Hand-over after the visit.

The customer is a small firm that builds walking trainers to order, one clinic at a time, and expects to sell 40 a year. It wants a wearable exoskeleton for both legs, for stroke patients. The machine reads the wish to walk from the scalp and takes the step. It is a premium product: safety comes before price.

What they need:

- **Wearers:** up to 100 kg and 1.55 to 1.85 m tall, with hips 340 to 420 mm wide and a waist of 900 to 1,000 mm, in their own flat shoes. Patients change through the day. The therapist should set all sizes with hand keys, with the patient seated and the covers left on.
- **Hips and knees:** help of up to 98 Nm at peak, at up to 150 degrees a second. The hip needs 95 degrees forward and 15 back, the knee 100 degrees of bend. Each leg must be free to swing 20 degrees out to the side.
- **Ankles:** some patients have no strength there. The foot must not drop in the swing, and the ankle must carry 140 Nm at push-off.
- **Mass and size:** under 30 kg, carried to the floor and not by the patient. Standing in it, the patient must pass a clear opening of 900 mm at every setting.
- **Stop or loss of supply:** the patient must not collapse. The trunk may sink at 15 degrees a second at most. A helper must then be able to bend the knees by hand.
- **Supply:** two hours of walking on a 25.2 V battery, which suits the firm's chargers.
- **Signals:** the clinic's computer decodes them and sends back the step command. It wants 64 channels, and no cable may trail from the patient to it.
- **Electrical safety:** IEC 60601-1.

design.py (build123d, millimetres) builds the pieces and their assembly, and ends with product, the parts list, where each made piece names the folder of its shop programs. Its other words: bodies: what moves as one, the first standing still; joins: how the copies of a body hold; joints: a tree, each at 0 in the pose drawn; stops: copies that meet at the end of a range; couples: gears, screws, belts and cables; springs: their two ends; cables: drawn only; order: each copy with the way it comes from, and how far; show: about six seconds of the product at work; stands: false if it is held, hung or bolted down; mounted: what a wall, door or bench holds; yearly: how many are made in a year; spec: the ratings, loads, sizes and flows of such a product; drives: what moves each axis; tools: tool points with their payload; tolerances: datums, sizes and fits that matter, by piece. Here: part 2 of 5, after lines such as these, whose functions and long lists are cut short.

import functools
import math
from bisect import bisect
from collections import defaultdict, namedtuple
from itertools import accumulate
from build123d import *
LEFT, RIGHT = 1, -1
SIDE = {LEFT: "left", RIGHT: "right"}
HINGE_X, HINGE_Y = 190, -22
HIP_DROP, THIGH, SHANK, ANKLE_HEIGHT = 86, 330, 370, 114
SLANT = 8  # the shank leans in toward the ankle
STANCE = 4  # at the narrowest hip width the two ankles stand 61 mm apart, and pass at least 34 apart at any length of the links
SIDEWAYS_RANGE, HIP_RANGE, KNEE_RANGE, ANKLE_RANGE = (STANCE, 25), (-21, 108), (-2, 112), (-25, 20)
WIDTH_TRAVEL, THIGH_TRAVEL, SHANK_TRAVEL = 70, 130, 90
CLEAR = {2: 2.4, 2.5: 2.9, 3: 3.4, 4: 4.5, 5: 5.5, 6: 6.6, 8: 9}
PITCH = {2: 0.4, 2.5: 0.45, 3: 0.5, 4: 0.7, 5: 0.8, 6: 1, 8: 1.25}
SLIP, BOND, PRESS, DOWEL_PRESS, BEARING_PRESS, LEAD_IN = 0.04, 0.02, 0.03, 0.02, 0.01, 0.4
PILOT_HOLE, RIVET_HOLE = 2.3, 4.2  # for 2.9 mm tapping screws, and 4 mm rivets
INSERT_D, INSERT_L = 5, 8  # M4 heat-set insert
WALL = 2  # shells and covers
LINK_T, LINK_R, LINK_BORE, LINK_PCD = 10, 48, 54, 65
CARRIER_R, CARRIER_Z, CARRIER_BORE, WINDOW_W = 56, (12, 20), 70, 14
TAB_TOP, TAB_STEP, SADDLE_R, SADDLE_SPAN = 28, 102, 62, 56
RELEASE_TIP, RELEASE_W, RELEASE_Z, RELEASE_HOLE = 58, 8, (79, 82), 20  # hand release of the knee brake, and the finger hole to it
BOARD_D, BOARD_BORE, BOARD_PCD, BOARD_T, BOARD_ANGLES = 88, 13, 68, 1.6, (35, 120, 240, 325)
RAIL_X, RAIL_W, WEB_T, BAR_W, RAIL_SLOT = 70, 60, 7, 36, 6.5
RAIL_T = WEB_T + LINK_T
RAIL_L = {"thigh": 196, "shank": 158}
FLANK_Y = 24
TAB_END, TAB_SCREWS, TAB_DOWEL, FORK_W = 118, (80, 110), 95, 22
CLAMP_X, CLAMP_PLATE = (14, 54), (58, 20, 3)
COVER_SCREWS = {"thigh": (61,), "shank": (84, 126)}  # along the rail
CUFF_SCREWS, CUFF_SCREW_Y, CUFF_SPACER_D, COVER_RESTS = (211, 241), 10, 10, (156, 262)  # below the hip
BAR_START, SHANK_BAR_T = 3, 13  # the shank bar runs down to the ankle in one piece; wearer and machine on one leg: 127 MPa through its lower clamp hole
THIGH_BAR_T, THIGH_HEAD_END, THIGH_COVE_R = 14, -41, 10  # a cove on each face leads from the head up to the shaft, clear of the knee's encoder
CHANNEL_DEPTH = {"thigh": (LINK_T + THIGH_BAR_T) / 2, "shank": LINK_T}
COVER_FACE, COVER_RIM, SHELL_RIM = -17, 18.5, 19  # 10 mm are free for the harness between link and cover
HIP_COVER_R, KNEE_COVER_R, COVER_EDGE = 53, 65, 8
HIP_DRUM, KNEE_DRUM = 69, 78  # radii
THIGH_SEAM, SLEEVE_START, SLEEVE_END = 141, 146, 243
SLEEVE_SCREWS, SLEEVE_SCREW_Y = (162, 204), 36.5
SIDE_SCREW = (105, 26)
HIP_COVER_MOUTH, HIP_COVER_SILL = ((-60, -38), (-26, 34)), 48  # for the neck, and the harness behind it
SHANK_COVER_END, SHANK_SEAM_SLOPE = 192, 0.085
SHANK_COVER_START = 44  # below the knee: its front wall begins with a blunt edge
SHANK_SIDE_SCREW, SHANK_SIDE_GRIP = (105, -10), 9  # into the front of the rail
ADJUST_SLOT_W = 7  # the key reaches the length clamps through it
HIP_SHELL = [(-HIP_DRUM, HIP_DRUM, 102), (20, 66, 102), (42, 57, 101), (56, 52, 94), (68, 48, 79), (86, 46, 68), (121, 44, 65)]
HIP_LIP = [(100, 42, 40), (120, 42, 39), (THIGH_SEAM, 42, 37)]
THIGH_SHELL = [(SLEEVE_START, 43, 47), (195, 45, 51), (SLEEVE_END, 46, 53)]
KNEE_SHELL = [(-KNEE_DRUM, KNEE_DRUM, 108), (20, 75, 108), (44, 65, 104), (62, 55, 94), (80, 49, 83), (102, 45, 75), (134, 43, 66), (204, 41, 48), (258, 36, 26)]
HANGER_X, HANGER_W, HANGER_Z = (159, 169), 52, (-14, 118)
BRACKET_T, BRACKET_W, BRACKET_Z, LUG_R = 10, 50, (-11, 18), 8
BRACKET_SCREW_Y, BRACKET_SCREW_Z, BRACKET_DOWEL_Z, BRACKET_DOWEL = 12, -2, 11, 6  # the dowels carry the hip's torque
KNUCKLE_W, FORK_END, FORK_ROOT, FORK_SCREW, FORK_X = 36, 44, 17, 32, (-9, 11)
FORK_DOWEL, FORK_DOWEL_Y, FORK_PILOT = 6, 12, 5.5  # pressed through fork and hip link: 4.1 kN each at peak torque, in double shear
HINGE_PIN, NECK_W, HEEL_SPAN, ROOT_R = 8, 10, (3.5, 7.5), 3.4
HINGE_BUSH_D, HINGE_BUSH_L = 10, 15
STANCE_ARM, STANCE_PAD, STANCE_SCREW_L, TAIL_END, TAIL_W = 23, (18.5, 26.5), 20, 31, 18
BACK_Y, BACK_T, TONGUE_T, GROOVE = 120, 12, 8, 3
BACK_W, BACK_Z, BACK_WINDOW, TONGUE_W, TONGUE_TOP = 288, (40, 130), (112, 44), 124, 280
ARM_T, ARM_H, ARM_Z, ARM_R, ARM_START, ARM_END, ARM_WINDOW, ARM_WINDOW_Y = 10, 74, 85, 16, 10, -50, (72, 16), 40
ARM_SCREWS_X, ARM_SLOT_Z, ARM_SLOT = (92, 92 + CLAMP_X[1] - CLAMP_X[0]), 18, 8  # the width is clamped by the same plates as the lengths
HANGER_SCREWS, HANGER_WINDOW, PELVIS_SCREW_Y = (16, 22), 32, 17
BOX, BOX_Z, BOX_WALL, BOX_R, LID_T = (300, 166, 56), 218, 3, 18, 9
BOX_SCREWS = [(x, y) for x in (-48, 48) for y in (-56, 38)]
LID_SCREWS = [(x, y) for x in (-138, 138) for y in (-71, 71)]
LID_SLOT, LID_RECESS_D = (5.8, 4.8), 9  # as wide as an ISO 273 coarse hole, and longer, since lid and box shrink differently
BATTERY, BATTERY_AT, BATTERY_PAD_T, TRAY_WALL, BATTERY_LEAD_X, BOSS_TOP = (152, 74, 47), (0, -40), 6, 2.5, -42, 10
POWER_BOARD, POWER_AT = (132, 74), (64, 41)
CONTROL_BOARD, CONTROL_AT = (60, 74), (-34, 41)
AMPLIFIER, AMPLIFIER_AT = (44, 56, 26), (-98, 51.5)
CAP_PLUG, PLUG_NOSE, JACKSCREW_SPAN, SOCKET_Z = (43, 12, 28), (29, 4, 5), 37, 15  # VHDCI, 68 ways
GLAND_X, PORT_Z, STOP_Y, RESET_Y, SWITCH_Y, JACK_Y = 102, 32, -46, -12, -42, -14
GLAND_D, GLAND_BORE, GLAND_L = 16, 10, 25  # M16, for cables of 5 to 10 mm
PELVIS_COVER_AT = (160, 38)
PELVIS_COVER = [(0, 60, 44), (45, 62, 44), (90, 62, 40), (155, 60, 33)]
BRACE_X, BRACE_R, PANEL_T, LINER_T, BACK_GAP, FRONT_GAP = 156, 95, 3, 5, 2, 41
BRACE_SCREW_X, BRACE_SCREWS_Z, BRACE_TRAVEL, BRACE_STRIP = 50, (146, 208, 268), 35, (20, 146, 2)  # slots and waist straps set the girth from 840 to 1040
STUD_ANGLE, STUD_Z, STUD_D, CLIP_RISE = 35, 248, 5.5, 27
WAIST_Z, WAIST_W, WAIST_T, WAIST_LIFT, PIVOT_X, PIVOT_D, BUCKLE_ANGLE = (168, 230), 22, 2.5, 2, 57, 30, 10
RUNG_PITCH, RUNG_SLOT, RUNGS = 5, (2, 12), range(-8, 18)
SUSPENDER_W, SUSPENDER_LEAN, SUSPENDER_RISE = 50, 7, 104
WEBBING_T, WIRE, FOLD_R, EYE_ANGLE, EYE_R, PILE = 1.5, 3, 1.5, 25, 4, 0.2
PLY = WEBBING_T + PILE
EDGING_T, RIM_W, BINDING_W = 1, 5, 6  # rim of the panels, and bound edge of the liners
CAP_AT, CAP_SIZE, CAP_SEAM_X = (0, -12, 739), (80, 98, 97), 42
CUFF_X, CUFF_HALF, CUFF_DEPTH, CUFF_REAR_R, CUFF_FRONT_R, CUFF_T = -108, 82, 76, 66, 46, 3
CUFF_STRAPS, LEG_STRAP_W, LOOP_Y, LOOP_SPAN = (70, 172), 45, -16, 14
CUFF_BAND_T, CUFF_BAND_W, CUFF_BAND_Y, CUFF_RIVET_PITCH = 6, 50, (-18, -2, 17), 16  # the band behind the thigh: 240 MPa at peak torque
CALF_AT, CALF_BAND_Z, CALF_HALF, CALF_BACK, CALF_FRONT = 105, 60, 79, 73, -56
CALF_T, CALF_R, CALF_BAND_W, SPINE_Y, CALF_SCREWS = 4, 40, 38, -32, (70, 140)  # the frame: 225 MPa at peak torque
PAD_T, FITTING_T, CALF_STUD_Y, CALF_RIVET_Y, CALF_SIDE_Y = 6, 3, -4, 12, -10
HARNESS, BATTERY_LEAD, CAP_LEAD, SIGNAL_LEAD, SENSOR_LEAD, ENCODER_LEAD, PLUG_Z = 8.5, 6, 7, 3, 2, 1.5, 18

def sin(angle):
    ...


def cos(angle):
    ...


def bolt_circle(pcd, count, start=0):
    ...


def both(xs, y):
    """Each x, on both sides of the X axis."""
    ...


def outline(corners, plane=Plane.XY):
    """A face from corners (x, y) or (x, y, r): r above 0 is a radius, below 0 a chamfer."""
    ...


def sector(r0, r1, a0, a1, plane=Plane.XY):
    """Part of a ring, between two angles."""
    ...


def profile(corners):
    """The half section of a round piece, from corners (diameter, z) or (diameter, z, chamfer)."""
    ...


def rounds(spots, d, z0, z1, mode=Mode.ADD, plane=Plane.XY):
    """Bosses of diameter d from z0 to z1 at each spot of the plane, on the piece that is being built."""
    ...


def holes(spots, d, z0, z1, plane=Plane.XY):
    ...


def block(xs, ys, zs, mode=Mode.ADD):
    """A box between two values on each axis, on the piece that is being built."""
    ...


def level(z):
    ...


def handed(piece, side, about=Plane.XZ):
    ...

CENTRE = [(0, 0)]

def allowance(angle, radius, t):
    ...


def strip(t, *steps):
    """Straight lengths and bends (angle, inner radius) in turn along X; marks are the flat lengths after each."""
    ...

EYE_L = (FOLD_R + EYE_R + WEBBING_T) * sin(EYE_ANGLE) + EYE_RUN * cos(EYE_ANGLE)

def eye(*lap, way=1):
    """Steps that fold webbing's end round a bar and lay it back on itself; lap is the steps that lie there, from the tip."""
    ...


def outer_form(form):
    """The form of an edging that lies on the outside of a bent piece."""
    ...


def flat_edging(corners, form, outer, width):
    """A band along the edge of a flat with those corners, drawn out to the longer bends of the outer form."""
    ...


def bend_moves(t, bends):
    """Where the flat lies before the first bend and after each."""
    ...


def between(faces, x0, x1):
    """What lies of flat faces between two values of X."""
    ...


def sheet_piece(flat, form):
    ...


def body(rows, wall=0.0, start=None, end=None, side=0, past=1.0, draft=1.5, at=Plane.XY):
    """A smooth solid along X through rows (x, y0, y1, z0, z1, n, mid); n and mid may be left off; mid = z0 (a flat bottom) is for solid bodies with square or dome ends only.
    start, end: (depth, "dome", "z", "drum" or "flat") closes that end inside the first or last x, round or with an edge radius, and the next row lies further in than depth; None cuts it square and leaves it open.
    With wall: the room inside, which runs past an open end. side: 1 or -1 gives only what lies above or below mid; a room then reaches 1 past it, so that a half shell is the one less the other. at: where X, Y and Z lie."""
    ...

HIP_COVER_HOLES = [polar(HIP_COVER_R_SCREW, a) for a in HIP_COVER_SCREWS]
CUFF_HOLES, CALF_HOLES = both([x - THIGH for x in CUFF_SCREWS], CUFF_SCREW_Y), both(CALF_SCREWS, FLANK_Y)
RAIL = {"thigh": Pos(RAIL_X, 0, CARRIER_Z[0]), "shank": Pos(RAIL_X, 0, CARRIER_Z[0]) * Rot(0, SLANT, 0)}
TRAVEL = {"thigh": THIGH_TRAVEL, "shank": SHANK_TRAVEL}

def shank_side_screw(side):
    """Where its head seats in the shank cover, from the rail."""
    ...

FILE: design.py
def make_rail(link):
    """A channel for the bar; the clamp screws run in its slot and stop at the ends."""
    joint, lap = Plane(RAIL[link].inverse()), TAB_END - RAIL_X + 2
    with BuildPart() as rail:
        block((0, RAIL_L[link]), (-RAIL_W / 2, RAIL_W / 2), (-RAIL_T, 0))
        if link == "shank":  # two ramps set the shank's slant
            for y in (-FORK_W / 2, RAIL_W / 2):
                extrude(outline([(0, 0), (lap, 0), (lap, lap * sin(SLANT) / cos(SLANT))], Plane.XZ.offset(-y)), (RAIL_W - FORK_W) / 2)
        block((0, RAIL_L[link]), (-BAR_W / 2, BAR_W / 2), (-RAIL_T, CHANNEL_DEPTH[link] - RAIL_T), Mode.SUBTRACT)
        ends = CLAMP_X[0] + (RAIL_SLOT - 6) / 2, CLAMP_X[1] + TRAVEL[link] - (RAIL_SLOT - 6) / 2
        with BuildSketch():
            SlotCenterPoint((sum(ends) / 2, 0), (ends[1], 0), RAIL_SLOT)
        extrude(amount=-WEB_T, mode=Mode.SUBTRACT)
        holes(both(TAB_SCREWS, FLANK_Y), 5, CARRIER_Z[0] - 10, CARRIER_Z[0] + 1, joint)
        holes(both(TAB_SCREWS, FLANK_Y), 5 - PITCH[5], CARRIER_Z[0] - 13, CARRIER_Z[0], joint)
        holes(both([TAB_DOWEL], FLANK_Y), 4 - DOWEL_PRESS, CARRIER_Z[0] - 10, CARRIER_Z[0] + 1, joint)
        holes(both(COVER_SCREWS[link], FLANK_Y), CLEAR[4], -RAIL_T, 0)
        if link == "shank":
            holes(CALF_HOLES, 5, -RAIL_T, 12.5 - RAIL_T)
            holes(CALF_HOLES, 5 - PITCH[5], -RAIL_T, 0)
            for side in SIDE:
                holes(CENTRE, 3, -SHANK_SIDE_GRIP - 8.5, 0, Plane(shank_side_screw(side)))
                holes(CENTRE, 3 - PITCH[3], -SHANK_SIDE_GRIP - 10.5, 0, Plane(shank_side_screw(side)))
    return rail.part


CLAMP_FORM = strip(CLAMP_PLATE[2], CLAMP_PLATE[0])


def flat_clamp_plate():
    with BuildSketch() as flat:
        with Locations((sum(CLAMP_X) / 2, 0)):
            RectangleRounded(*CLAMP_PLATE[:2], 6)
        with Locations(*[(x, 0) for x in CLAMP_X]):
            Circle(CLEAR[6] / 2, mode=Mode.SUBTRACT)
    return flat.sketch


def make_clamp_plate():
    return sheet_piece(flat_clamp_plate(), CLAMP_FORM)


# ---------------------------------------------------------------- Sideways hinge: x outboard, y up, z along the pin

BRACKET_FACE = HANGER_X[1] + BRACKET_T - HINGE_X
ACROSS = Plane.YZ  # holes that run outboard; spots are (up, along the pin)
BRACKET_HOLES, BRACKET_DOWELS = both([BRACKET_SCREW_Z], BRACKET_SCREW_Y), both([BRACKET_DOWEL_Z], BRACKET_SCREW_Y)
STANCE_HOLE, STANCE_TIP = [(-STANCE_ARM, 0)], FORK_X[0] * cos(STANCE) + STANCE_PAD[1] * sin(STANCE)


def make_hinge_bracket():
    back = BRACKET_FACE - BRACKET_T
    with BuildPart() as bracket:
        extrude(outline([(back, BRACKET_Z[0]), (BRACKET_FACE, BRACKET_Z[0]), (BRACKET_FACE, BRACKET_Z[1]), (back, BRACKET_Z[1])]), BRACKET_W / 2, both=True)
        with BuildSketch():
            Circle(LUG_R)
            add(outline([(BRACKET_FACE, -LUG_R), (0, -LUG_R), (0, LUG_R), (BRACKET_FACE, LUG_R)]))
        extrude(amount=BRACKET_W / 2, both=True)
        block((BRACKET_FACE, 2 * LUG_R), (-2 * LUG_R, 2 * LUG_R), (-KNUCKLE_W / 2, KNUCKLE_W / 2), Mode.SUBTRACT)
        block((back, BRACKET_FACE), (-TAIL_END, BRACKET_Z[0]), (-TAIL_W / 2, TAIL_W / 2))
        holes(CENTRE, HINGE_PIN, -BRACKET_W, BRACKET_W)
        holes(BRACKET_HOLES + STANCE_HOLE, 8, back, BRACKET_FACE, ACROSS)
        holes(BRACKET_DOWELS, BRACKET_DOWEL + SLIP / 2, back, BRACKET_FACE, ACROSS)
    return bracket.part


def make_hinge_link():
    """Its fork takes the hip link, and has a pad that lies square on the stance screw; swung out, the heel of its knuckle meets the bracket."""
    neck, high, (top, foot) = NECK_W / 2, SIDEWAYS_RANGE[1], STANCE_PAD
    heel = lambda y, angle: (BRACKET_FACE * cos(angle) + y * sin(angle), y * cos(angle) - BRACKET_FACE * sin(angle), 1.5)
    outboard = [(FORK_X[1], -FORK_END, 2), (FORK_X[1], -2 - FORK_ROOT, 3), (neck, 3 - FORK_ROOT, ROOT_R)]
    inboard = [(-neck, 3 - FORK_ROOT, ROOT_R), (FORK_X[0] + (foot - top) * sin(STANCE) / cos(STANCE), -top, 2), (FORK_X[0], -foot), (FORK_X[0], -FORK_END, 2)]
    knuckle = [(neck, -7, ROOT_R), (LUG_R, -3.5, LUG_R), (LUG_R, 7, LUG_R), *(heel(y, high) for y in HEEL_SPAN[::-1]), (-LUG_R, -3.5, LUG_R), (-neck, -7, ROOT_R)]
    with BuildPart() as link:
        with BuildSketch():
            add(outline(outboard + knuckle + inboard))
            with Locations((0, -FORK_END)):
                SlotOverall(2 * (FORK_END - FORK_ROOT), LINK_T + 0.06, rotation=90, mode=Mode.SUBTRACT)
        extrude(amount=(KNUCKLE_W - 0.1) / 2, both=True)
        holes(CENTRE, HINGE_BUSH_D - PRESS, -KNUCKLE_W, KNUCKLE_W)
        holes([(-FORK_SCREW, 0)], CLEAR[6], FORK_X[0], 0, ACROSS)
        holes([(-FORK_SCREW, 0)], 6, 0, FORK_X[1], ACROSS)
        holes(both([-FORK_SCREW], FORK_DOWEL_Y), FORK_DOWEL - DOWEL_PRESS, *FORK_X, ACROSS)
    return link.part


HANGER_HOLES = [(ARM_Z + j * HANGER_SCREWS[1], k * HANGER_SCREWS[0]) for j in (-1, 1) for k in (-1, 1)]
HANGER_T = HANGER_X[1] - HANGER_X[0]


def make_hanger():
    """X up from the hinge pin, Z outboard."""
    with BuildPart() as hanger:
        extrude(outline([(HANGER_Z[0], -HANGER_W / 2, 12), (HANGER_Z[1], -HANGER_W / 2, 5), (HANGER_Z[1], HANGER_W / 2, 5), (HANGER_Z[0], HANGER_W / 2, 12)]), HANGER_T)
        holes(HANGER_HOLES, 6, 0, HANGER_T)
        holes([(ARM_Z, 0)], HANGER_WINDOW, 0, HANGER_T)
        holes(BRACKET_HOLES, 8.4, 0, HANGER_T)
        holes(BRACKET_DOWELS, BRACKET_DOWEL - DOWEL_PRESS, 0, HANGER_T)
    return hanger.part


# ---------------------------------------------------------------- White shells


TONGUE_Y = 39.6  # where the hip shell is screwed to the cover inboard of it


def shank_seam(x):
    """Where the white and the black half of the shank meet."""
    return SHELL_RIM - max(x - KNEE_COVER_R, 0) * SHANK_SEAM_SLOPE


def skin(rows, wall=0, seam=lambda x: SHELL_RIM, **ends):
    """The outboard half of a link's skin, or the room inside it."""
    return body([(x, -half, half, 2 * (seam(x) - 8) - top, top, 4, seam(x) - 8) for x, half, top in rows], wall, side=1, draft=0, **ends)


def adjust_slot(x0, x1, plane=Plane.XY):
    with BuildSketch(plane) as slot:
        SlotCenterPoint(((x0 + x1) / 2, 0), (x1, 0), ADJUST_SLOT_W)
    extrude(slot.sketch, 120, mode=Mode.SUBTRACT)


def make_hip_shell():
    outside, inside = [[skin(HIP_SHELL, wall, start=(HIP_DRUM, "drum"), end=(12, "flat")), skin(HIP_LIP, wall, end=(7, "flat"))] for wall in (0, WALL)]
    bosses = both([RAIL_X + x for x in COVER_SCREWS["thigh"]], FLANK_Y)
    with BuildPart() as shell:
        add(outside)
        add(inside, mode=Mode.SUBTRACT)
        block((-100, 200), (-100, 100), (0, SHELL_RIM), Mode.SUBTRACT)
        rounds(bosses, 11, CARRIER_Z[0], HIP_LIP[-1][2] - 1.3)
        holes(bosses, INSERT_D, CARRIER_Z[0], CARRIER_Z[0] + INSERT_L + 8)
        block((THIGH_SEAM - 12, THIGH_SEAM + 1), (-15, 15), (0, 31), Mode.SUBTRACT)  # way for harness and clamp
        adjust_slot(RAIL_X + CLAMP_X[0], THIGH_SEAM + 1)
        for k in (-1, 1):
            span = sorted((k * TONGUE_Y, k * (TONGUE_Y + 3.6)))
            rounds([SIDE_SCREW], 10, *span, plane=Plane.XZ)
            holes([SIDE_SCREW], 6.2, *sorted((k * (TONGUE_Y + 3), k * 60)), Plane.XZ)
        holes([SIDE_SCREW], 3.2, -60, 60, Plane.XZ)
    return shell.part


SLEEVE_HOLES = both(SLEEVE_SCREWS, SLEEVE_SCREW_Y)


def make_thigh_shell():
    ends = dict(start=(14, "flat"), end=(7, "flat"))
    outside, inside = skin(THIGH_SHELL, **ends), skin(THIGH_SHELL, WALL, **ends)
    with BuildPart() as shell:
        add(outside)
        with BuildPart(mode=Mode.SUBTRACT):
            add(inside)
            holes(SLEEVE_HOLES, 7, SHELL_RIM - 9, 60)  # bosses, each with a rib to the wall
            for x, y in SLEEVE_HOLES:
                block((x - 1.5, x + 1.5), (y, 1.5 * y), (SHELL_RIM - 9, 60), Mode.SUBTRACT)
        block((0, THIGH), (-100, 100), (0, SHELL_RIM), Mode.SUBTRACT)
        holes(SLEEVE_HOLES, PILOT_HOLE, SHELL_RIM, SHELL_RIM + 11)
        block((SLEEVE_START - 1, SLEEVE_START + 8), (-15, 15), (0, 31), Mode.SUBTRACT)
    return shell.part


def below_seam(gap):
    """All that lies inboard of the shank's seam."""
    return outline([(-100, -100), (300, -100), (300, shank_seam(300) - gap), (KNEE_COVER_R, SHELL_RIM - gap), (-100, SHELL_RIM - gap)], Plane.XZ)


SHANK_HOLES = both(COVER_SCREWS["shank"], FLANK_Y)


KNEE_SHELL_AT = Rot(0, SLANT / 2, 0)  # on the shank


def make_knee_shell():
    """It lies flat, as it is printed."""
    rail, notch = Plane(RAIL["shank"]), 52
    outside, inside = [skin(KNEE_SHELL, wall, shank_seam, start=(KNEE_DRUM, "drum"), end=(16, "flat")) for wall in (0, WALL)]
    with BuildPart() as shell:
        add(outside)
        with BuildPart(mode=Mode.SUBTRACT):
            add(inside)
            holes(SHANK_HOLES, 10, -20, 90, rail)
        extrude(below_seam(0), 100, both=True, mode=Mode.SUBTRACT)
        rounds(SHANK_HOLES, 10, 0, 30, plane=rail)
        holes(SHANK_HOLES, INSERT_D, 0, INSERT_L + 8, rail)
        extrude(outline([(-notch - 4, 10), (notch + 4, 10), (notch - 4, 36, 9), (4 - notch, 36, 9)], Plane.YZ.offset(-100)), 60, mode=Mode.SUBTRACT)
        adjust_slot(CLAMP_X[0], CLAMP_X[1] + SHANK_TRAVEL, rail)
        holes([(RELEASE_TIP, 0)], RELEASE_HOLE, RELEASE_Z[0], 120)
    with BuildPart() as lying:
        add(KNEE_SHELL_AT.inverse() * shell.part)
    return lying.part


PELVIS_HOLES = [(ARM_Z - PELVIS_COVER_AT[1] + k * HANGER_SCREWS[1], HINGE_Y - PELVIS_SCREW_Y) for k in (-1, 1)]


def make_pelvis_cover(side):
    """X up from its lower edge, Y forward on the left, Z outboard."""
    rows, ends = [(x, -half, half, -top, top, 4.5, 0) for x, half, top in PELVIS_COVER], dict(start=(6, "flat"), end=(56, "z"), side=1)
    outside, inside = body(rows, **ends), body(rows, WALL, **ends)
    arm_x, arm_z = ARM_Z - PELVIS_COVER_AT[1], HANGER_X[1] + ARM_T - PELVIS_COVER_AT[0]
    with BuildPart() as cover:
        add(outside)
        with BuildPart(mode=Mode.SUBTRACT):
            add(inside)
            holes(PELVIS_HOLES, 11, arm_z, 60)
        holes(PELVIS_HOLES, INSERT_D, arm_z, arm_z + INSERT_L + 3)
        block((-1, 10), (-HANGER_W / 2 - 18, HANGER_W / 2 + 0.5), (-1, HANGER_T + 1.5), Mode.SUBTRACT)  # hanger and harness leave here
        block((arm_x - ARM_H / 2 - 0.5, arm_x + ARM_H / 2 + 0.5), (-70, -50), (-1, arm_z + 0.5), Mode.SUBTRACT)
    return handed(cover.part, side)


# ---------------------------------------------------------------- Black inboard covers


def tray(plan, top, open_ends=(), face=COVER_FACE):
    """Extrudes a plan from the inboard face to top with a round edge, and hollows it; open_ends are spans of X that are cut off."""
    with BuildPart() as cover:
        extrude(level(face) * plan, top - face)
        fillet(cover.edges().group_by(Axis.Z)[0], COVER_EDGE)
        with BuildPart(mode=Mode.SUBTRACT) as room:
            extrude(level(face + WALL) * Face(plan.outer_wire().offset_2d(-WALL)), top - face, dir=(0, 0, 1))
            fillet(room.edges().group_by(Axis.Z)[0], COVER_EDGE - WALL)
        for span in open_ends:
            block(span, (-100, 100), (-100, 100), Mode.SUBTRACT)
    return cover.part


def round_cap():
    """The stepped boss over a joint's axis, on the cover that is being built."""
    z = COVER_FACE
    revolve(outline([(0, z + 1), (44, z + 1), (44, z), (42.5, z - 1.5), (37, z - 1.5), (37, z - 0.7), (35, z - 0.7), (35, z - 2), (33, z - 3.5), (0, z - 3.5)], Plane.XZ), Axis.Z)
    holes(CENTRE, 62, z - 1, z + WALL)


def make_hip_cover(side):
    with BuildSketch() as plan:
        Circle(HIP_COVER_R)
    with BuildPart() as cover:
        add(tray(plan.face(), CARRIER_Z[0] - 0.5))
        round_cap()
        block(*HIP_COVER_MOUTH, (COVER_FACE + WALL, 20), Mode.SUBTRACT)
        with BuildPart(mode=Mode.SUBTRACT):  # under the mouth the floor ends in a blunt edge
            block(*HIP_COVER_MOUTH, (-20, 0))
            holes(CENTRE, 2 * HIP_COVER_SILL, -20, 0)
        rounds(HIP_COVER_HOLES, 9.4, COVER_FACE + 1, -LINK_T / 2)
        holes(HIP_COVER_HOLES, CLEAR[3], -20, 0)
        holes(HIP_COVER_HOLES, 6.2, -20, -LINK_T / 2 - 3)
        block((-60, -47), (-KNUCKLE_W / 2, KNUCKLE_W / 2), (-20, 0), Mode.SUBTRACT)
    return handed(cover.part, side)


def make_upper_thigh_cover():
    bosses, half = both([RAIL_X + x for x in COVER_SCREWS["thigh"]], FLANK_Y), lambda x: 48 - (x - 62) * 0.07
    plan = outline([(0, -half(0), 10), (THIGH_SEAM + 30, -half(THIGH_SEAM + 30), 10), (THIGH_SEAM + 30, half(THIGH_SEAM + 30), 10), (0, half(0), 10)])
    with BuildPart() as cover:
        add(tray(plan, COVER_RIM, [(-1, 38), (THIGH_SEAM, 300)]))
        holes(CENTRE, 2 * HIP_COVER_R + 2, -30, 30)
        holes(CENTRE, 2 * SADDLE_R + 2, CARRIER_Z[0] - 0.5, 30)
        rounds(bosses, 12, COVER_FACE + 1, -LINK_T / 2)
        holes(bosses, CLEAR[4], -20, 0)
        holes(bosses, 8, -20, -LINK_T / 2 - 5)
        block((RAIL_X, THIGH_SEAM), (-BAR_W / 2 - 0.5, BAR_W / 2 + 0.5), (-THIGH_BAR_T / 2 - 0.5, 0), Mode.SUBTRACT)  # way for the bar
        for k in (-1, 1):  # tongues for the shell's side screws
            block((SIDE_SCREW[0] - 6, SIDE_SCREW[0] + 6), (k * 32, k * TONGUE_Y), (COVER_FACE + 2, SIDE_SCREW[1] + 4.5))
        holes([SIDE_SCREW], PILOT_HOLE, -60, 60, Plane.XZ)
    return cover.part


CUFF_FACE = CUFF_X + CUFF_HALF


def make_lower_thigh_cover(side):
    """Its origin is on the knee axis."""
    top, bosses = SLEEVE_START - THIGH, [(x - THIGH, y) for x, y in SLEEVE_HOLES]
    with BuildSketch() as plan:
        Circle(KNEE_COVER_R)
        add(outline([(top - 30, -42, 10), (0, -55), (0, 16), (-88, 46, 60), (top - 30, 42, 10)]))
        fillet([v for v in plan.vertices() if abs(math.hypot(v.X, v.Y) - KNEE_COVER_R) < 0.01 and v.X < 0 and v.Y < 0], 60)
        fillet([v for v in plan.vertices() if abs(math.hypot(v.X, v.Y) - KNEE_COVER_R) < 0.01 and v.X < 0 and v.Y > 0], 3)
    with BuildPart() as cover:
        add(tray(plan.face(), COVER_RIM, [(-300, top)]))
        round_cap()
        extrude(sector(50, 70, KNEE_RANGE[0] - 33, KNEE_RANGE[1] + 32, level(CARRIER_Z[0] - 0.5)), 10, mode=Mode.SUBTRACT)  # the carrier's tab swings here
        rounds(bosses, 9, COVER_FACE + 2.2, SHELL_RIM)
        holes(bosses, 3.2, -20, 20)
        holes(bosses, 6.2, -20, SHELL_RIM - 3)
        block([x - THIGH + k * 8 for x, k in zip(CUFF_SCREWS, (-1, 1))], (-16, 16), (COVER_FACE + 1, -THIGH_BAR_T / 2))  # lies between bar and cuff band, round their spacers
        holes(CUFF_HOLES, CUFF_SPACER_D + 0.3, -30, 0)
        rounds(both([x - THIGH for x in COVER_RESTS], CUFF_SCREW_Y), 10, COVER_FACE + 1, -THIGH_BAR_T / 2)
    return handed(cover.part, side)


SHANK_FACE = COVER_FACE - CARRIER_Z[0]  # on the rail


def make_shank_cover(side):
    """Its origin is the rail's."""
    joint = Plane(RAIL["shank"].inverse())
    plan = outline([(-60, -56, 10), (10, -47, 150), (130, -41.5, 200), (SHANK_COVER_END, -36, 14), (SHANK_COVER_END, 36, 14), (130, 41.5, 200), (28, 45, 60), (-14, 35, 20), (-60, 35, 10)])
    with BuildPart() as cover:
        add(tray(plan, 30, face=SHANK_FACE))
        extrude(joint * below_seam(SHELL_RIM - COVER_RIM), 100, both=True, mode=Mode.INTERSECT)
        holes(CENTRE, 2 * KNEE_COVER_R + 2, -60, 60, joint)
        split(bisect_by=Plane(joint.location * Plane.YZ.offset(SHANK_COVER_START).location))
        rounds(SHANK_HOLES, 12, SHANK_FACE + 1, -RAIL_T)
        holes(SHANK_HOLES, CLEAR[4], -40, 0)
        holes(SHANK_HOLES, 8, -40, -RAIL_T - 5)
        holes(CALF_HOLES, CUFF_SPACER_D + 0.3, -40, 0)
        holes([(CALF_AT + z, CALF_STUD_Y) for z in CALF_BANDS], 9, -40, 0)  # room for the studs' heads
        front = shank_side_screw(LEFT)
        rounds(CENTRE, 9, -SHANK_SIDE_GRIP, 2.5, plane=Plane(front))
        holes(CENTRE, CLEAR[3], -SHANK_SIDE_GRIP, 0, Plane(front))
        holes(CENTRE, 6.2, 0, 9, Plane(front))
        block((0, SHANK_COVER_END + 1), (-BAR_W / 2 - 0.5, BAR_W / 2 + 0.5), (-WEB_T - SHANK_BAR_T - 0.5, 30), Mode.SUBTRACT)  # way for the bar and the sensors' lead
    return handed(cover.part, side)


# ---------------------------------------------------------------- Pelvis frame and back box
# Seen from behind: X to the wearer's right, Y up, Z rearward.

ARM_HOLES = [(k * x, ARM_Z + j * ARM_SLOT_Z) for k in (-1, 1) for x in ARM_SCREWS_X for j in (-1, 1)]
BRACE_HOLES = [(k * BRACE_SCREW_X, z) for k in (-1, 1) for z in BRACE_SCREWS_Z]
BOX_HOLES = [(x, BOX_Z + y) for x, y in BOX_SCREWS]

def make_back_plate():
    w, t, (z0, z1) = BACK_W / 2, TONGUE_W / 2, BACK_Z
    with BuildPart() as plate:
        with BuildSketch():
            add(outline([(-w, z0, 6), (w, z0, 6), (w, z1, 6), (t, z1, 16), (t, TONGUE_TOP, 12), (-t, TONGUE_TOP, 12), (-t, z1, 16), (-w, z1, 6)]))
            with Locations((0, 177), (0, 239)):
                RectangleRounded(TONGUE_W - 56, 46, 10, mode=Mode.SUBTRACT)
            with Locations((0, ARM_Z)):
                RectangleRounded(*BACK_WINDOW, 10, mode=Mode.SUBTRACT)
        extrude(amount=BACK_T)
        block((-w, w), (z1, TONGUE_TOP), (TONGUE_T, BACK_T), Mode.SUBTRACT)
        block((-w, w), (ARM_Z - ARM_H / 2 - 0.15, ARM_Z + ARM_H / 2 + 0.15), (BACK_T - GROOVE, BACK_T), Mode.SUBTRACT)  # guides the hip arms
        holes(ARM_HOLES, 6, 0, BACK_T)
        holes(BRACE_HOLES + BOX_HOLES, 5, 0, BACK_T)
    return plate.part


ARM_Y = BACK_Y + BACK_T - GROOVE
ARM_FORM = strip(ARM_T, HANGER_X[1] - ARM_R - ARM_START, (90, ARM_R), ARM_Y - ARM_R - ARM_END)


def flat_hip_arm():
    along = lambda y: ARM_FORM.marks[-1] - (y - ARM_END)
    ends = ARM_SCREWS_X[0] - WIDTH_TRAVEL - ARM_START + (ARM_SLOT - 6) / 2, ARM_SCREWS_X[1] - ARM_START - (ARM_SLOT - 6) / 2
    with BuildSketch() as flat:
        add(outline([(0, -ARM_H / 2, 4), (ARM_FORM.marks[-1], -ARM_H / 2, 8), (ARM_FORM.marks[-1], ARM_H / 2, 8), (0, ARM_H / 2, 4)]))
        with Locations(*both([0], ARM_SLOT_Z)):
            SlotCenterPoint((sum(ends) / 2, 0), (ends[1], 0), ARM_SLOT, mode=Mode.SUBTRACT)
        with Locations(*both([along(HINGE_Y + k * HANGER_SCREWS[0]) for k in (-1, 1)], HANGER_SCREWS[1])):
            Circle(CLEAR[6] / 2, mode=Mode.SUBTRACT)
        with Locations(*both([along(PELVIS_SCREW_Y)], HANGER_SCREWS[1])):
            Circle(3, mode=Mode.SUBTRACT)
        with Locations((along(ARM_WINDOW_Y), 0)):  # no wider than the two slots together
            SlotOverall(*ARM_WINDOW, mode=Mode.SUBTRACT)
        with Locations((along(HINGE_Y), 0)):
            Circle(HANGER_WINDOW / 2, mode=Mode.SUBTRACT)
    return flat.sketch


def make_hip_arm():
    return sheet_piece(flat_hip_arm(), ARM_FORM)


def corner_holes(size, at=(0, 0)):
    return [(at[0] + i * (size[0] / 2 - 5), at[1] + j * (size[1] / 2 - 5)) for i in (-1, 1) for j in (-1, 1)]


AMPLIFIER_HOLES = [(AMPLIFIER_AT[0] + k * (AMPLIFIER[0] / 2 + 5), AMPLIFIER_AT[1]) for k in (-1, 1)]
BOARD_BOSSES = corner_holes(POWER_BOARD, POWER_AT) + corner_holes(CONTROL_BOARD, CONTROL_AT) + AMPLIFIER_HOLES
STOP_AT, RESET_AT = [Location(Plane((BOX[0] / 2, y, PORT_Z), (0, 1, 0), (1, 0, 0))) for y in (STOP_Y, RESET_Y)]
SWITCH_AT, JACK_AT = [Location(Plane((-BOX[0] / 2, y, PORT_Z), (0, 1, 0), (-1, 0, 0))) for y in (SWITCH_Y, JACK_Y)]
GLANDS_AT = [Location(Plane((k * GLAND_X, -BOX[1] / 2, PORT_Z), (1, 0, 0), (0, -1, 0))) for k in (-1, 1)]
SOCKET_AT = Location(Plane((0, AMPLIFIER[1] / 2, SOCKET_Z), (1, 0, 0), (0, 1, 0)))  # on the amplifier
CAP_PLUG_AT, JACKSCREWS = Pos(*AMPLIFIER_AT, BOSS_TOP) * SOCKET_AT, [(k * JACKSCREW_SPAN / 2, 0) for k in (-1, 1)]


def battery_walls(z0, z1):
    """Box and lid meet on these walls, which take a fall on the back past the cells; on the piece that is being built."""
    with BuildSketch(level(z0)) as walls:
        with Locations(BATTERY_AT):
            Rectangle(*(side + 1 + 2 * TRAY_WALL for side in BATTERY[:2]))
            Rectangle(*(side + 1 for side in BATTERY[:2]), mode=Mode.SUBTRACT)
    extrude(walls.sketch, z1 - z0)


def make_back_box():
    w, h, deep = BOX
    with BuildPart() as box:
        with BuildSketch():
            RectangleRounded(w, h, BOX_R)
        extrude(amount=deep)
        fillet(box.edges().group_by(Axis.Z)[0], 3)
        with BuildSketch(level(BOX_WALL)):
            RectangleRounded(w - 2 * BOX_WALL, h - 2 * BOX_WALL, BOX_R - BOX_WALL)
        extrude(amount=deep, mode=Mode.SUBTRACT)
        battery_walls(BOX_WALL, deep)
        block((BATTERY_LEAD_X - 7, BATTERY_LEAD_X + 7), (BATTERY_AT[1], 9), (BOSS_TOP, deep), Mode.SUBTRACT)
        rounds(BOARD_BOSSES, 7.5, BOX_WALL, BOSS_TOP)
        holes(BOARD_BOSSES, PILOT_HOLE, 1.5, BOSS_TOP)
        rounds(LID_SCREWS, 14, BOX_WALL, deep)
        holes(LID_SCREWS, INSERT_D, deep - INSERT_L - 3, deep)
        holes(BOX_SCREWS, CLEAR[5], 0, BOX_WALL)
        for place, d in ((STOP_AT, 16.2), (RESET_AT, 16.2), (JACK_AT, 8.2), *((gland, GLAND_D + 0.2) for gland in GLANDS_AT)):
            holes(CENTRE, d, -BOX_WALL, 0, Plane(place))
        with Locations(SWITCH_AT):
            Box(19, 12.7, 2 * BOX_WALL, mode=Mode.SUBTRACT)
        with BuildSketch(Plane(CAP_PLUG_AT)):  # the cap's plug reaches the amplifier's socket from outside
            RectangleRounded(CAP_PLUG[0] + 1, CAP_PLUG[1] + 1, 2.5)
        extrude(amount=2 * BOX_WALL, mode=Mode.SUBTRACT)
    return box.part


def make_box_lid():
    w, h, deep = BOX
    with BuildPart() as lid:
        with BuildSketch(level(deep)):
            RectangleRounded(w, h, BOX_R)
        extrude(amount=LID_T)
        fillet(lid.edges().group_by(Axis.Z)[-1], 6)
        with BuildSketch(level(deep)):
            RectangleRounded(w - 2 * BOX_WALL - 2, h - 2 * BOX_WALL - 2, BOX_R - BOX_WALL)
        extrude(amount=LID_T - BOX_WALL, mode=Mode.SUBTRACT)
        with BuildSketch(level(deep + 1)):  # ribs
            with Locations((0, 10)):
                Rectangle(w - 2 * BOX_WALL, WALL)
            with GridLocations(204, 0, 2, 1):
                Rectangle(WALL, h - 2 * BOX_WALL)
        extrude(amount=LID_T - BOX_WALL - 1)
        rounds(LID_SCREWS, 13, deep, deep + LID_T - 2)
        with BuildSketch(level(deep)):
            with Locations(*LID_SCREWS):
                SlotOverall(*LID_SLOT)
        extrude(amount=LID_T, mode=Mode.SUBTRACT)
        holes(LID_SCREWS, LID_RECESS_D, deep + 4, deep + LID_T)
        battery_walls(deep, deep + LID_T - 2)
        with BuildSketch(level(deep)):  # vents over the boards
            with Locations((0, POWER_AT[1])), GridLocations(12, 0, 15, 1):
                SlotOverall(44, 3, rotation=90)
        extrude(amount=LID_T, mode=Mode.SUBTRACT)
    return lid.part


def make_board(size, pins=()):
    """Power board and main controller; pins are those of the XT90 battery plug."""
    with BuildPart() as board:
        with BuildSketch():
            RectangleRounded(*size, 3)
        extrude(amount=BOARD_T)
        holes(corner_holes(size), 3.2, 0, BOARD_T)
        if pins:
            holes(pins, 3.8, 0, BOARD_T)
    return board.part


def make_battery():
    with BuildPart() as battery:
        Box(*BATTERY, align=(Align.CENTER, Align.CENTER, Align.MIN))
        fillet(battery.edges().filter_by(Axis.X), 4)
    return battery.part


BATTERY_PAD_FORM = strip(BATTERY_PAD_T, 0)


def flat_battery_pad():
    with BuildSketch() as flat:
        RectangleRounded(BATTERY[0] - 2, BATTERY[1] - 4, 4)
        with Locations(*[(x, y - BATTERY_AT[1]) for x, y in BOX_SCREWS if y < 0]):  # room for the screws' heads
            Circle(6, mode=Mode.SUBTRACT)
    return flat.sketch


def make_battery_pad():
    return sheet_piece(flat_battery_pad(), BATTERY_PAD_FORM)


def make_amplifier():
    with BuildPart() as amplifier:
        Box(*AMPLIFIER, align=(Align.CENTER, Align.CENTER, Align.MIN))
        block((-AMPLIFIER[0] / 2 - 10, AMPLIFIER[0] / 2 + 10), (-6, 6), (0, BOARD_T))
        holes([(x - AMPLIFIER_AT[0], 0) for x, _ in AMPLIFIER_HOLES], 3.2, 0, BOARD_T)
        with BuildSketch(Plane(SOCKET_AT)):
            RectangleRounded(PLUG_NOSE[0] + 0.2, PLUG_NOSE[1] + 0.2, 1)
        extrude(amount=-PLUG_NOSE[2] - 0.5, mode=Mode.SUBTRACT)
        holes(JACKSCREWS, 2, -6, 0, Plane(SOCKET_AT))
    return amplifier.part


def make_cap_plug():
    """It is moulded onto the cap's lead."""
    w, h, length = CAP_PLUG
    with BuildPart() as plug:
        with BuildSketch():
            RectangleRounded(w, h, 2)
        extrude(amount=length)
        with BuildSketch():
            RectangleRounded(*PLUG_NOSE[:2], 1)
        extrude(amount=-PLUG_NOSE[2])
        rounds(CENTRE, CAP_LEAD + 3, length, length + h)
        holes(JACKSCREWS, CLEAR[2], 0, length)
    return plug.part


def make_jackscrew():
    with BuildPart() as screw:
        revolve(profile([(0, -CAP_PLUG[2] - 4), (2, -CAP_PLUG[2] - 4, 0.2), (2, 0), (6, 0), (6, 12, 0.6), (0, 12)]), Axis.Z)
    return screw.part


def make_stop_button():
    """Mushroom button for a 16 mm panel hole."""
    with BuildPart() as button:
        revolve(outline([(0, -30), (7.5, -30), (7.5, -10), (8, -10), (8, 0), (11, 0), (11, 5), (7, 5), (7, 11), (15, 11), (15, 19, 4), (0, 22)], Plane.XZ), Axis.Z)
    return button.part


def make_reset_button():
    """Flush button for a 16 mm panel hole."""
    with BuildPart() as button:
        revolve(profile([(0, -20), (15, -20), (15, -10), (16, -10), (16, 0), (19, 0), (19, 2, 0.6), (12.6, 2), (12.6, 1), (12, 1), (12, 2), (0, 2)]), Axis.Z)
    return button.part


# ---------------------------------------------------------------- Brace

BRACE_FLAT_X, BRACE_FLAT_Y = BRACE_X - BRACE_R, BACK_Y - BRACE_R
PANEL_R, LINER_R = BRACE_R - PANEL_T, BRACE_R - PANEL_T - LINER_T
PANEL_FORM = strip(PANEL_T, BRACE_FLAT_X - BACK_GAP, (90, PANEL_R), 2 * BRACE_FLAT_Y, (90, PANEL_R), BRACE_FLAT_X - FRONT_GAP)
LINER_FORM = {RIGHT: strip(LINER_T, BRACE_FLAT_X - BACK_GAP, (90, LINER_R), 2 * BRACE_FLAT_Y, (90, LINER_R), BRACE_FLAT_X + 37),  # its flap closes over the other
              LEFT: strip(LINER_T, BRACE_FLAT_X - BACK_GAP, (90, LINER_R), 2 * BRACE_FLAT_Y - LINER_T, (90, LINER_R), BRACE_FLAT_X + 25)}
RIM_FORM, BINDING_FORM = outer_form(PANEL_FORM), {side: outer_form(LINER_FORM[side]) for side in SIDE}
BUCKLE_SCREW_Z = 14.5


def round_front(angle):
    """The flat length at which a panel has that angle still to turn to face forward."""
    return PANEL_FORM.marks[3] - allowance(angle, PANEL_R, PANEL_T)


def panel_corners():
    end = PANEL_FORM.marks[-1]
    return [(0, 48, 8), (240, 48, 80), (304, 54, 26), (334, 133, 32), (end, 136, 22), (end, 270, 26), (310, 258, 300), (230, 250, 200), (125, 256, 200), (50, 284, 60), (0, 284, 8)]


def girth_slots(width):
    """Slots for the screws that clamp the brace to the back plate, in the sketch that is being drawn."""
    with Locations(*[(BRACE_SCREW_X - BACK_GAP - BRACE_TRAVEL / 2, z) for z in BRACE_SCREWS_Z]):
        SlotCenterToCenter(BRACE_TRAVEL, width, mode=Mode.SUBTRACT)


def flat_brace_panel(side):
    end = PANEL_FORM.marks[-1]
    with BuildSketch() as flat:
        add(outline(panel_corners()))
        for angle in (STUD_ANGLE - 1, 46, 59):  # vents
            for z, length in ((166, 31), (202, 28), (232, 18) if angle < STUD_ANGLE else (237, 28)):
                with Locations((round_front(angle), z - 4 * (angle > 50))):
                    RectangleRounded(5, length, 1.5, mode=Mode.SUBTRACT)
        with Locations((round_front(66), 96)):
            RectangleRounded(12, 36, 3, mode=Mode.SUBTRACT)
        with Locations((round_front(STUD_ANGLE), STUD_Z), (PANEL_FORM.marks[0] + allowance(STUD_ANGLE, PANEL_R, PANEL_T), STUD_Z)):
            Circle(STUD_D / 2 + 0.2, mode=Mode.SUBTRACT)
        girth_slots(CLEAR[5])
        if side == RIGHT:
            with Locations(*[(end + FRONT_GAP - PIVOT_X, z) for z in WAIST_Z]):
                Circle(RIVET_HOLE / 2, mode=Mode.SUBTRACT)
        else:
            with Locations(*[(round_front(BUCKLE_ANGLE), z + k * BUCKLE_SCREW_Z) for z in WAIST_Z for k in (-1, 1)]):
                Circle(CLEAR[3] / 2, mode=Mode.SUBTRACT)
    return handed(flat.sketch, side)


def make_brace_panel(side):
    return sheet_piece(flat_brace_panel(side), PANEL_FORM)


def flat_panel_rim(side):
    """It runs round the front half of a panel."""
    with BuildSketch() as flat:
        add(between(flat_edging(panel_corners(), PANEL_FORM, RIM_FORM, RIM_W).faces(), RIM_FORM.marks[2] - BRACE_FLAT_Y, 2000))
    return handed(flat.sketch, side)


def front_half(form):
    return form._replace(bends=form.bends[1:])


def make_panel_rim(side):
    return sheet_piece(flat_panel_rim(side), front_half(RIM_FORM))


BRACE_STRIP_FORM = strip(BRACE_STRIP[2], 0)


def flat_brace_strip():
    """Clamps a panel to the back plate, and spreads the hips' reaction over it"""
    with BuildSketch() as flat:
        with Locations((0, (BRACE_SCREWS_Z[0] + BRACE_SCREWS_Z[-1]) / 2)):
            RectangleRounded(*BRACE_STRIP[:2], 6)
        with Locations(*[(0, z) for z in BRACE_SCREWS_Z]):
            Circle(CLEAR[5] / 2, mode=Mode.SUBTRACT)
    return flat.sketch


def make_brace_strip():
    return sheet_piece(flat_brace_strip(), BRACE_STRIP_FORM)


def breathing_holes(x, y):
    """A rosette of holes, in the sketch that is being drawn."""
    with Locations((x, y), *[(x + u, y + v) for u, v in bolt_circle(18, 6)]):
        Circle(2.2, mode=Mode.SUBTRACT)


def liner_corners(side):
    form = LINER_FORM[side]
    end, front = form.marks[-1], form.marks[3]
    lower, upper = {RIGHT: ([(front - 45, 30, 36), (front - 18, 114, 26), (end, 114, 42)], [(end, 288, 40), (front - 30, 272, 200)]),
                    LEFT: ([(front - 78, 24, 24), (front - 46, 101, 28), (end, 103, 36)], [(end, 266, 20), (front - 30, 266, 200)])}[side]
    return [(0, 36, 10), (190, 36, 100), (250, 18, 60), *lower, *upper, (250, 250, 200), (125, 257, 200), (50, 292, 60), (0, 292, 10)]


def flat_brace_liner(side):
    end = LINER_FORM[side].marks[-1]
    with BuildSketch() as flat:
        add(outline(liner_corners(side)))
        breathing_holes(*{RIGHT: (end - 56, 262), LEFT: (end - 56, 123)}[side])
        girth_slots(10)  # the key reaches the screws through them
    return handed(flat.sketch, side)


def flat_brace_binding(side):
    """It runs along the lower edge from the side, and round the belly flap."""
    form = BINDING_FORM[side]
    with BuildSketch() as flat:
        add(between(flat_edging(liner_corners(side), LINER_FORM[side], form, BINDING_W).faces(), form.marks[2] - BRACE_FLAT_Y, 2000))
        with Locations((0, STUD_Z)):
            Rectangle(2 * (form.marks[3] + BRACE_FLAT_X - FRONT_GAP + 1), 80, mode=Mode.SUBTRACT)
    return handed(flat.sketch, side)


def make_brace_binding(side):
    return sheet_piece(flat_brace_binding(side), front_half(BINDING_FORM[side]))


def make_brace_liner(side):
    return sheet_piece(flat_brace_liner(side), LINER_FORM[side])


WAIST_FORM = strip(WAIST_T, PIVOT_D / 2 + PIVOT_X + BRACE_FLAT_X, (2 * BUCKLE_ANGLE + 1, BRACE_R + WAIST_LIFT), 82)


def flat_waist_strap():
    with BuildSketch() as flat:
        with Locations((PIVOT_D / 2, 0)):
            Circle(PIVOT_D / 2)
        SlotCenterPoint(((PIVOT_D / 2 + WAIST_FORM.marks[-1] - WAIST_W / 2) / 2, 0), (PIVOT_D / 2, 0), WAIST_W)
        fillet([v for v in flat.vertices() if PIVOT_D / 2 < v.X < PIVOT_D and abs(v.Y) > 1], 10)
        with Locations((PIVOT_D / 2, 0)):
            Circle(RIVET_HOLE / 2, mode=Mode.SUBTRACT)
        with Locations(*[(WAIST_FORM.marks[0] + allowance(BUCKLE_ANGLE, BRACE_R + WAIST_LIFT, WAIST_T) + k * RUNG_PITCH, 0) for k in RUNGS]):  # the buckle's pawl drops into these
            Rectangle(*RUNG_SLOT, mode=Mode.SUBTRACT)
    return flat.sketch


def make_waist_strap():
    return sheet_piece(flat_waist_strap(), WAIST_FORM)


def make_buckle():
    """Ratchet buckle, about the axis of the brace's corner; X points through its middle."""
    r, half = BRACE_R, BUCKLE_ANGLE - 1
    with BuildPart() as buckle:
        extrude(sector(r, r + 10, -half, half), 18, both=True)
        extrude(sector(r - 1, r + WAIST_LIFT + WAIST_T, -half - 1, half + 1), WAIST_W / 2 + 0.3, both=True, mode=Mode.SUBTRACT)
        extrude(sector(r + 7, r + 11, -half - 1, half + 1), 12, both=True, mode=Mode.SUBTRACT)
        for a0, a1 in ((1 - half, -0.8), (0.8, half - 1)):  # lever and release
            extrude(sector(r + 6, r + 12, a0, a1), 11, both=True)
            extrude(sector(r + 10, r + 13, (a0 + a1) / 2 - 0.8, (a0 + a1) / 2 + 0.8), 8, both=True, mode=Mode.SUBTRACT)
        block((r + WAIST_LIFT, r + 6), (-0.8, 0.8), (-5, 5))  # pawl
        holes(both([0], BUCKLE_SCREW_Z), 3, r - 1, r + 7, Plane.YZ)
    return buckle.part


STUD_AT = Vector(BRACE_FLAT_X + PANEL_R * sin(STUD_ANGLE), -BRACE_FLAT_Y - PANEL_R * cos(STUD_ANGLE), STUD_Z)
CLIP_BAR = Vector(0, 0, CLIP_RISE)


def make_suspender_clip(side):
    """Its origin is the stud, on the panel's inner face; the stem lies behind the panel, and the frame takes the webbing."""
    stem, head = Rot(0, 0, STUD_ANGLE), Pos(CLIP_BAR) * Rot(0, SUSPENDER_LEAN, 0)
    half = SUSPENDER_W / 2 + 0.5
    with BuildPart() as clip:
        with Locations(head * Pos(0, 0, -8)):
            Box(2 * half + 6, 5, 8)
        with Locations(*[head * Pos(k * (half + 1.5), 0, -3) for k in (-1, 1)]):
            Box(3, 5, 11)
        with Locations(head * Rot(0, 90, 0)):
            Cylinder(WIRE / 2, 2 * half + 2)
        with Locations(stem * Pos(0, 1.7, 6)):
            Box(10, 3, 24)
        rounds(CENTRE, STUD_D, -1, PANEL_T - 0.1, plane=Plane(stem * Rot(90, 0, 0)))
        holes(CENTRE, 4, -4, PANEL_T, Plane(stem * Rot(90, 0, 0)))
    return handed(clip.part, side, Plane.YZ)


def suspender_form():
    """Up the chest, over the shoulder and down the back, from clip to clip; the front end is stitched, and the rear one lets out by 120 mm."""
    chest, chest_r, chest_turn = 62, 150, 36
    half = [chest, (-chest_turn, chest_r), 70, (-68, 70)]
    place = Rot(0, -SUSPENDER_RISE, 0) * Pos(0, 0, FOLD_R) * strip_end(strip(WEBBING_T, *half, 0))
    front, rear = [eye(tip, (turn, chest_r - PLY), chest - EYE_L) for tip, turn in ((2, 8), (50, chest_turn))]
    return strip(WEBBING_T, *front, *half, 2 * (-STUD_AT.Y - place.position.X), *half[::-1], *rear[::-1])


def strip_end(form):
    return bend_moves(form.t, form.bends)[-1] * Pos(form.marks[-1], 0, 0)


SUSPENDER_FORM = suspender_form()


def flat_webbing(form, width, tip=0):
    """A length of webbing; tip rounds its far end."""
    end = form.marks[-1]
    with BuildSketch() as flat:
        add(outline([(0, -width / 2), (end, -width / 2, tip), (end, width / 2, tip), (0, width / 2)]))
    return flat.sketch


def flat_suspender():
    return flat_webbing(SUSPENDER_FORM, SUSPENDER_W)


def make_suspender():
    return sheet_piece(flat_suspender(), SUSPENDER_FORM)


def make_eeg_cap():
    """Three stretch panels with a chin strap; the origin is the middle of the head."""
    a, b, c = CAP_SIZE
    rows = [(-82, -54, 54, -50, 72, 2.2, 10), (-40, -a + 3, a - 3, -b + 8, b - 4, 2.3, 0), (5, -a, a, -b, b, 2.3, 0), (c, -a + 4, a - 4, -b + 4, b - 4, 2.4, 0)]
    standing = Plane((0, 0, 0), (0, 0, 1), (0, 1, 0))
    raised, outside, inside = [body(rows, wall, end=(c - 22, "dome"), draft=0, past=past, at=standing) for wall, past in ((-1.2, -1), (0, 1), (2, 1))]
    jaw = Plane((0, -8, -46), (1, 0, 0), (0, -cos(29), sin(29)))
    loop = lambda d: outline([(-77 + d, 14), (-72 + d, -42, 150), (-50 + d, -92 + d / 2, 50), (0, -128 + d, 26), (50 - d, -92 + d / 2, 50), (72 - d, -42, 150), (77 - d, 14)], jaw)
    with BuildPart() as cap:
        add(outside)
        for k in (-1, 1):  # seams between the panels
            with BuildPart():
                add(raised)
                block((k * CAP_SEAM_X - 1.5, k * CAP_SEAM_X + 1.5), (-2 * b, 2 * b), (-2 * c, 2 * c), Mode.INTERSECT)
        add(inside, mode=Mode.SUBTRACT)
        with BuildSketch(Plane.XZ.offset(28)):  # opening for the face
            with Locations((0, -62)):
                RectangleRounded(2 * a - 12, 166, 66)
        extrude(amount=b, mode=Mode.SUBTRACT)
        extrude(outline([(-120, -90), (30, -90), (4, -58, 20), (-24, -56, 10), (-36, -10, 30), (-120, -10)], Plane.YZ), a + 5, both=True, mode=Mode.SUBTRACT)
        extrude(loop(0), 8, both=True)
        extrude(jaw * Pos(0, 1, 0) * jaw.to_local_coords(loop(3.5)), 9, both=True, mode=Mode.SUBTRACT)
        with Locations(*[jaw.location * Pos(k * x, y) * Rot(0, 0, -k * lean) for k in (-1, 1) for x, y, lean in ((77, 4, 5), (66, -54, 22))]):  # the chin strap's slides
            Box(5, 9, 21)
    return cap.part


# ---------------------------------------------------------------- Thigh cuff: x outboard, y rearward, z up from the hip axis

CUFF_REAR_FLAT, CUFF_SIDE = 2 * (CUFF_HALF - CUFF_REAR_R), (CUFF_FRONT_R - CUFF_DEPTH, CUFF_DEPTH - CUFF_REAR_R)
CUFF_GAP = (CUFF_X + 14, CUFF_X + 22)  # where the liner's wings meet


def round_the_back(t, inset, lead):
    r = CUFF_REAR_R - inset - t
    return [lead, (90, r), CUFF_REAR_FLAT, (90, r), lead]


SHELL_FORM = strip(CUFF_T, *round_the_back(CUFF_T, 0, CUFF_SIDE[1] - CUFF_SIDE[0]))
WING_R = CUFF_FRONT_R - CUFF_T - LINER_T
CUFF_LINER_FORM = strip(LINER_T, CUFF_GAP[0] - (CUFF_X - CUFF_HALF + CUFF_FRONT_R), (90, WING_R), *round_the_back(LINER_T, CUFF_T, CUFF_SIDE[1] - CUFF_SIDE[0]), (90, WING_R),
                        CUFF_FACE - CUFF_FRONT_R - CUFF_GAP[1])
REAR_EYE = eye(2, (-42, CUFF_REAR_R + PLY), CUFF_SIDE[1] - LOOP_Y - EYE_L)  # stitched over 70 mm
REAR_STRAP_FORM = strip(WEBBING_T, *REAR_EYE, *round_the_back(WEBBING_T, -WEBBING_T, CUFF_SIDE[1] - LOOP_Y), *REAR_EYE[::-1])
CUFF_BAND_R = CUFF_DEPTH + WEBBING_T - CUFF_BAND_Y[2]
CUFF_BAND_FORM = strip(CUFF_BAND_T, CUFF_BAND_Y[2] - CUFF_BAND_Y[0], (90, CUFF_BAND_R), COVER_FACE - CUFF_BAND_T - CUFF_BAND_R - CUFF_X + CUFF_REAR_FLAT / 2)
CUFF_RIVET_GRIP = CUFF_BAND_T + WEBBING_T + CUFF_T
FOLD = 2 * FOLD_R + WEBBING_T  # from ply to ply, round a loop's bar


def front_strap_form():
    """The stitched end is folded under. The free end comes back through the inboard loop and grips over 210 mm; on a thigh of 620 girth 70 mm are left, which hold 500 N in the strap."""
    r = LOOP_Y - LOOP_SPAN - EYE_L - 1 + CUFF_DEPTH - CUFF_T + EDGING_T
    across = 2 * (CUFF_HALF - r) + FOLD
    stitched, free = eye(14, (-90, r - PLY), 1, way=-1), eye(2, (-80, r + PLY), across, (-90, r + PLY), 1)
    return strip(WEBBING_T, *stitched, EYE_L + 1, (90, r), across, (90, r), EYE_L + 1, *free[::-1])


FRONT_STRAP_FORM = front_strap_form()


def rivet_holes(middle, ys):
    """A pair of rivet holes at each y, in the sketch that is being drawn."""
    with Locations(*[(middle + k * CUFF_RIVET_PITCH / 2, y) for y in ys for k in (-1, 1)]):
        Circle(RIVET_HOLE / 2, mode=Mode.SUBTRACT)


def flat_cuff_band(side):
    """Carries the drives' force from the thigh bar round to the back of the cuff; Y runs down from the hip axis"""
    (front, relief, _), (_, back, end) = CUFF_BAND_Y, CUFF_BAND_FORM.marks
    ear, band, top = (CUFF_SCREWS[0] - 9, CUFF_SCREWS[1] + 9), (CUFF_STRAPS[1] - CUFF_BAND_W / 2, CUFF_STRAPS[1] + CUFF_BAND_W / 2), CUFF_STRAPS[0] - 14
    with BuildSketch() as flat:
        add(outline([(0, ear[0], 3), (relief - front, ear[0], 3), (relief - front, band[0], 10), (end - CUFF_REAR_FLAT, band[0], 8), (end - CUFF_REAR_FLAT, top, 10), (end, top, 10), (end, band[1], 10),
                     (back - 40, band[1], 40), (40, ear[1], 14), (0, ear[1], 6)]))
        with Locations(*[(y - front, x + THIGH) for x, y in CUFF_HOLES]):
            Circle(CLEAR[5] / 2, mode=Mode.SUBTRACT)
        rivet_holes(end - CUFF_REAR_FLAT / 2, CUFF_STRAPS)
    return handed(flat.sketch, side)


def make_cuff_band(side):
    return sheet_piece(flat_cuff_band(side), CUFF_BAND_FORM)


def flat_cuff_shell(side):
    """Its top edge is cut down at the crotch and under the buttock, where only the soft liner stands."""
    end = SHELL_FORM.marks[-1]
    with BuildSketch() as flat:
        add(outline([(0, -200, 12), (end, -200, 12), (end, -22, 12), (end - 40, -22, 40), (end - 110, -50, 80), (0, -50, 12)]))
        rivet_holes(end / 2, [-x for x in CUFF_STRAPS])
    return handed(flat.sketch, side)


def make_cuff_shell(side):
    return sheet_piece(flat_cuff_shell(side), SHELL_FORM)


def cuff_liner_corners():
    marks = CUFF_LINER_FORM.marks
    end = marks[-1]
    return [(0, -200, 60), (30, -256, 30), (84, -246, 40), (130, -202, 50), (marks[5] - 40, -202, 30), (marks[5] - 8, -244, 14), (end - 20, -244, 30), (end, -190, 60), (end, -14, 42),
            (marks[5], -10, 300), (marks[3], -16, 300), (marks[1], -24, 200), (0, -16, 44)]


def flat_cuff_liner(side):
    with BuildSketch() as flat:
        add(outline(cuff_liner_corners()))
        for spot in ((26, -212), (CUFF_LINER_FORM.marks[3] + CUFF_REAR_FLAT / 2, -38)):
            breathing_holes(*spot)
    return handed(flat.sketch, side)


CUFF_BINDING_FORM = outer_form(CUFF_LINER_FORM)


def flat_cuff_binding(side):
    """It runs round both wings and along the top."""
    marks = CUFF_BINDING_FORM.marks
    with BuildSketch() as flat:
        add(flat_edging(cuff_liner_corners(), CUFF_LINER_FORM, CUFF_BINDING_FORM, BINDING_W))
        with Locations(((marks[1] + marks[6]) / 2, -CUFF_STRAPS[1])):
            Rectangle(marks[6] - marks[1] + 8, 180, mode=Mode.SUBTRACT)
    return handed(flat.sketch, side)


def make_cuff_binding(side):
    return sheet_piece(flat_cuff_binding(side), CUFF_BINDING_FORM)


def make_cuff_liner(side):
    return sheet_piece(flat_cuff_liner(side), CUFF_LINER_FORM)


def flat_rear_strap():
    with BuildSketch() as flat:
        add(flat_webbing(REAR_STRAP_FORM, LEG_STRAP_W))
        rivet_holes(REAR_STRAP_FORM.marks[len(REAR_EYE) + 1] + CUFF_REAR_FLAT / 2, [0])
    return flat.sketch


def make_rear_strap():
    return sheet_piece(flat_rear_strap(), REAR_STRAP_FORM)


def flat_front_strap():
    return flat_webbing(FRONT_STRAP_FORM, LEG_STRAP_W)


def make_front_strap():
    return sheet_piece(flat_front_strap(), FRONT_STRAP_FORM)


def make_loop(width, span):
    """Welded wire loop for webbing of that width: one bar on the Y axis, the other span along X."""
    half = width / 2 + WIRE + 0.5
    with BuildPart() as loop:
        with BuildLine() as path:
            FilletPolyline((0, -half), (span, -half), (span, half), (0, half), radius=WIRE, close=True)
        with BuildSketch(Plane(path.wire() @ 0, z_dir=path.wire() % 0)):
            Circle(WIRE / 2)
        sweep(path=path.wire())
    return loop.part


# ---------------------------------------------------------------- Calf cuff: x outboard, y rearward, z up, from the middle of the calf

def upright(side):
    """On a link: x to the wearer's left, y rearward, z up the link."""
    return Location(Plane((0, 0, 0), (0, 0, side), (-1, 0, 0)))


CALF_ON_RAIL = Pos(CALF_AT, 0, SHANK_FACE - CALF_T - CALF_HALF)
CALF_BANDS = (CALF_BAND_Z, -CALF_BAND_Z)
CALF_FORM = strip(CALF_T, CALF_BACK - CALF_R - SPINE_Y, (90, CALF_R), 2 * (CALF_HALF - CALF_R), (90, CALF_R), CALF_BACK - CALF_R)
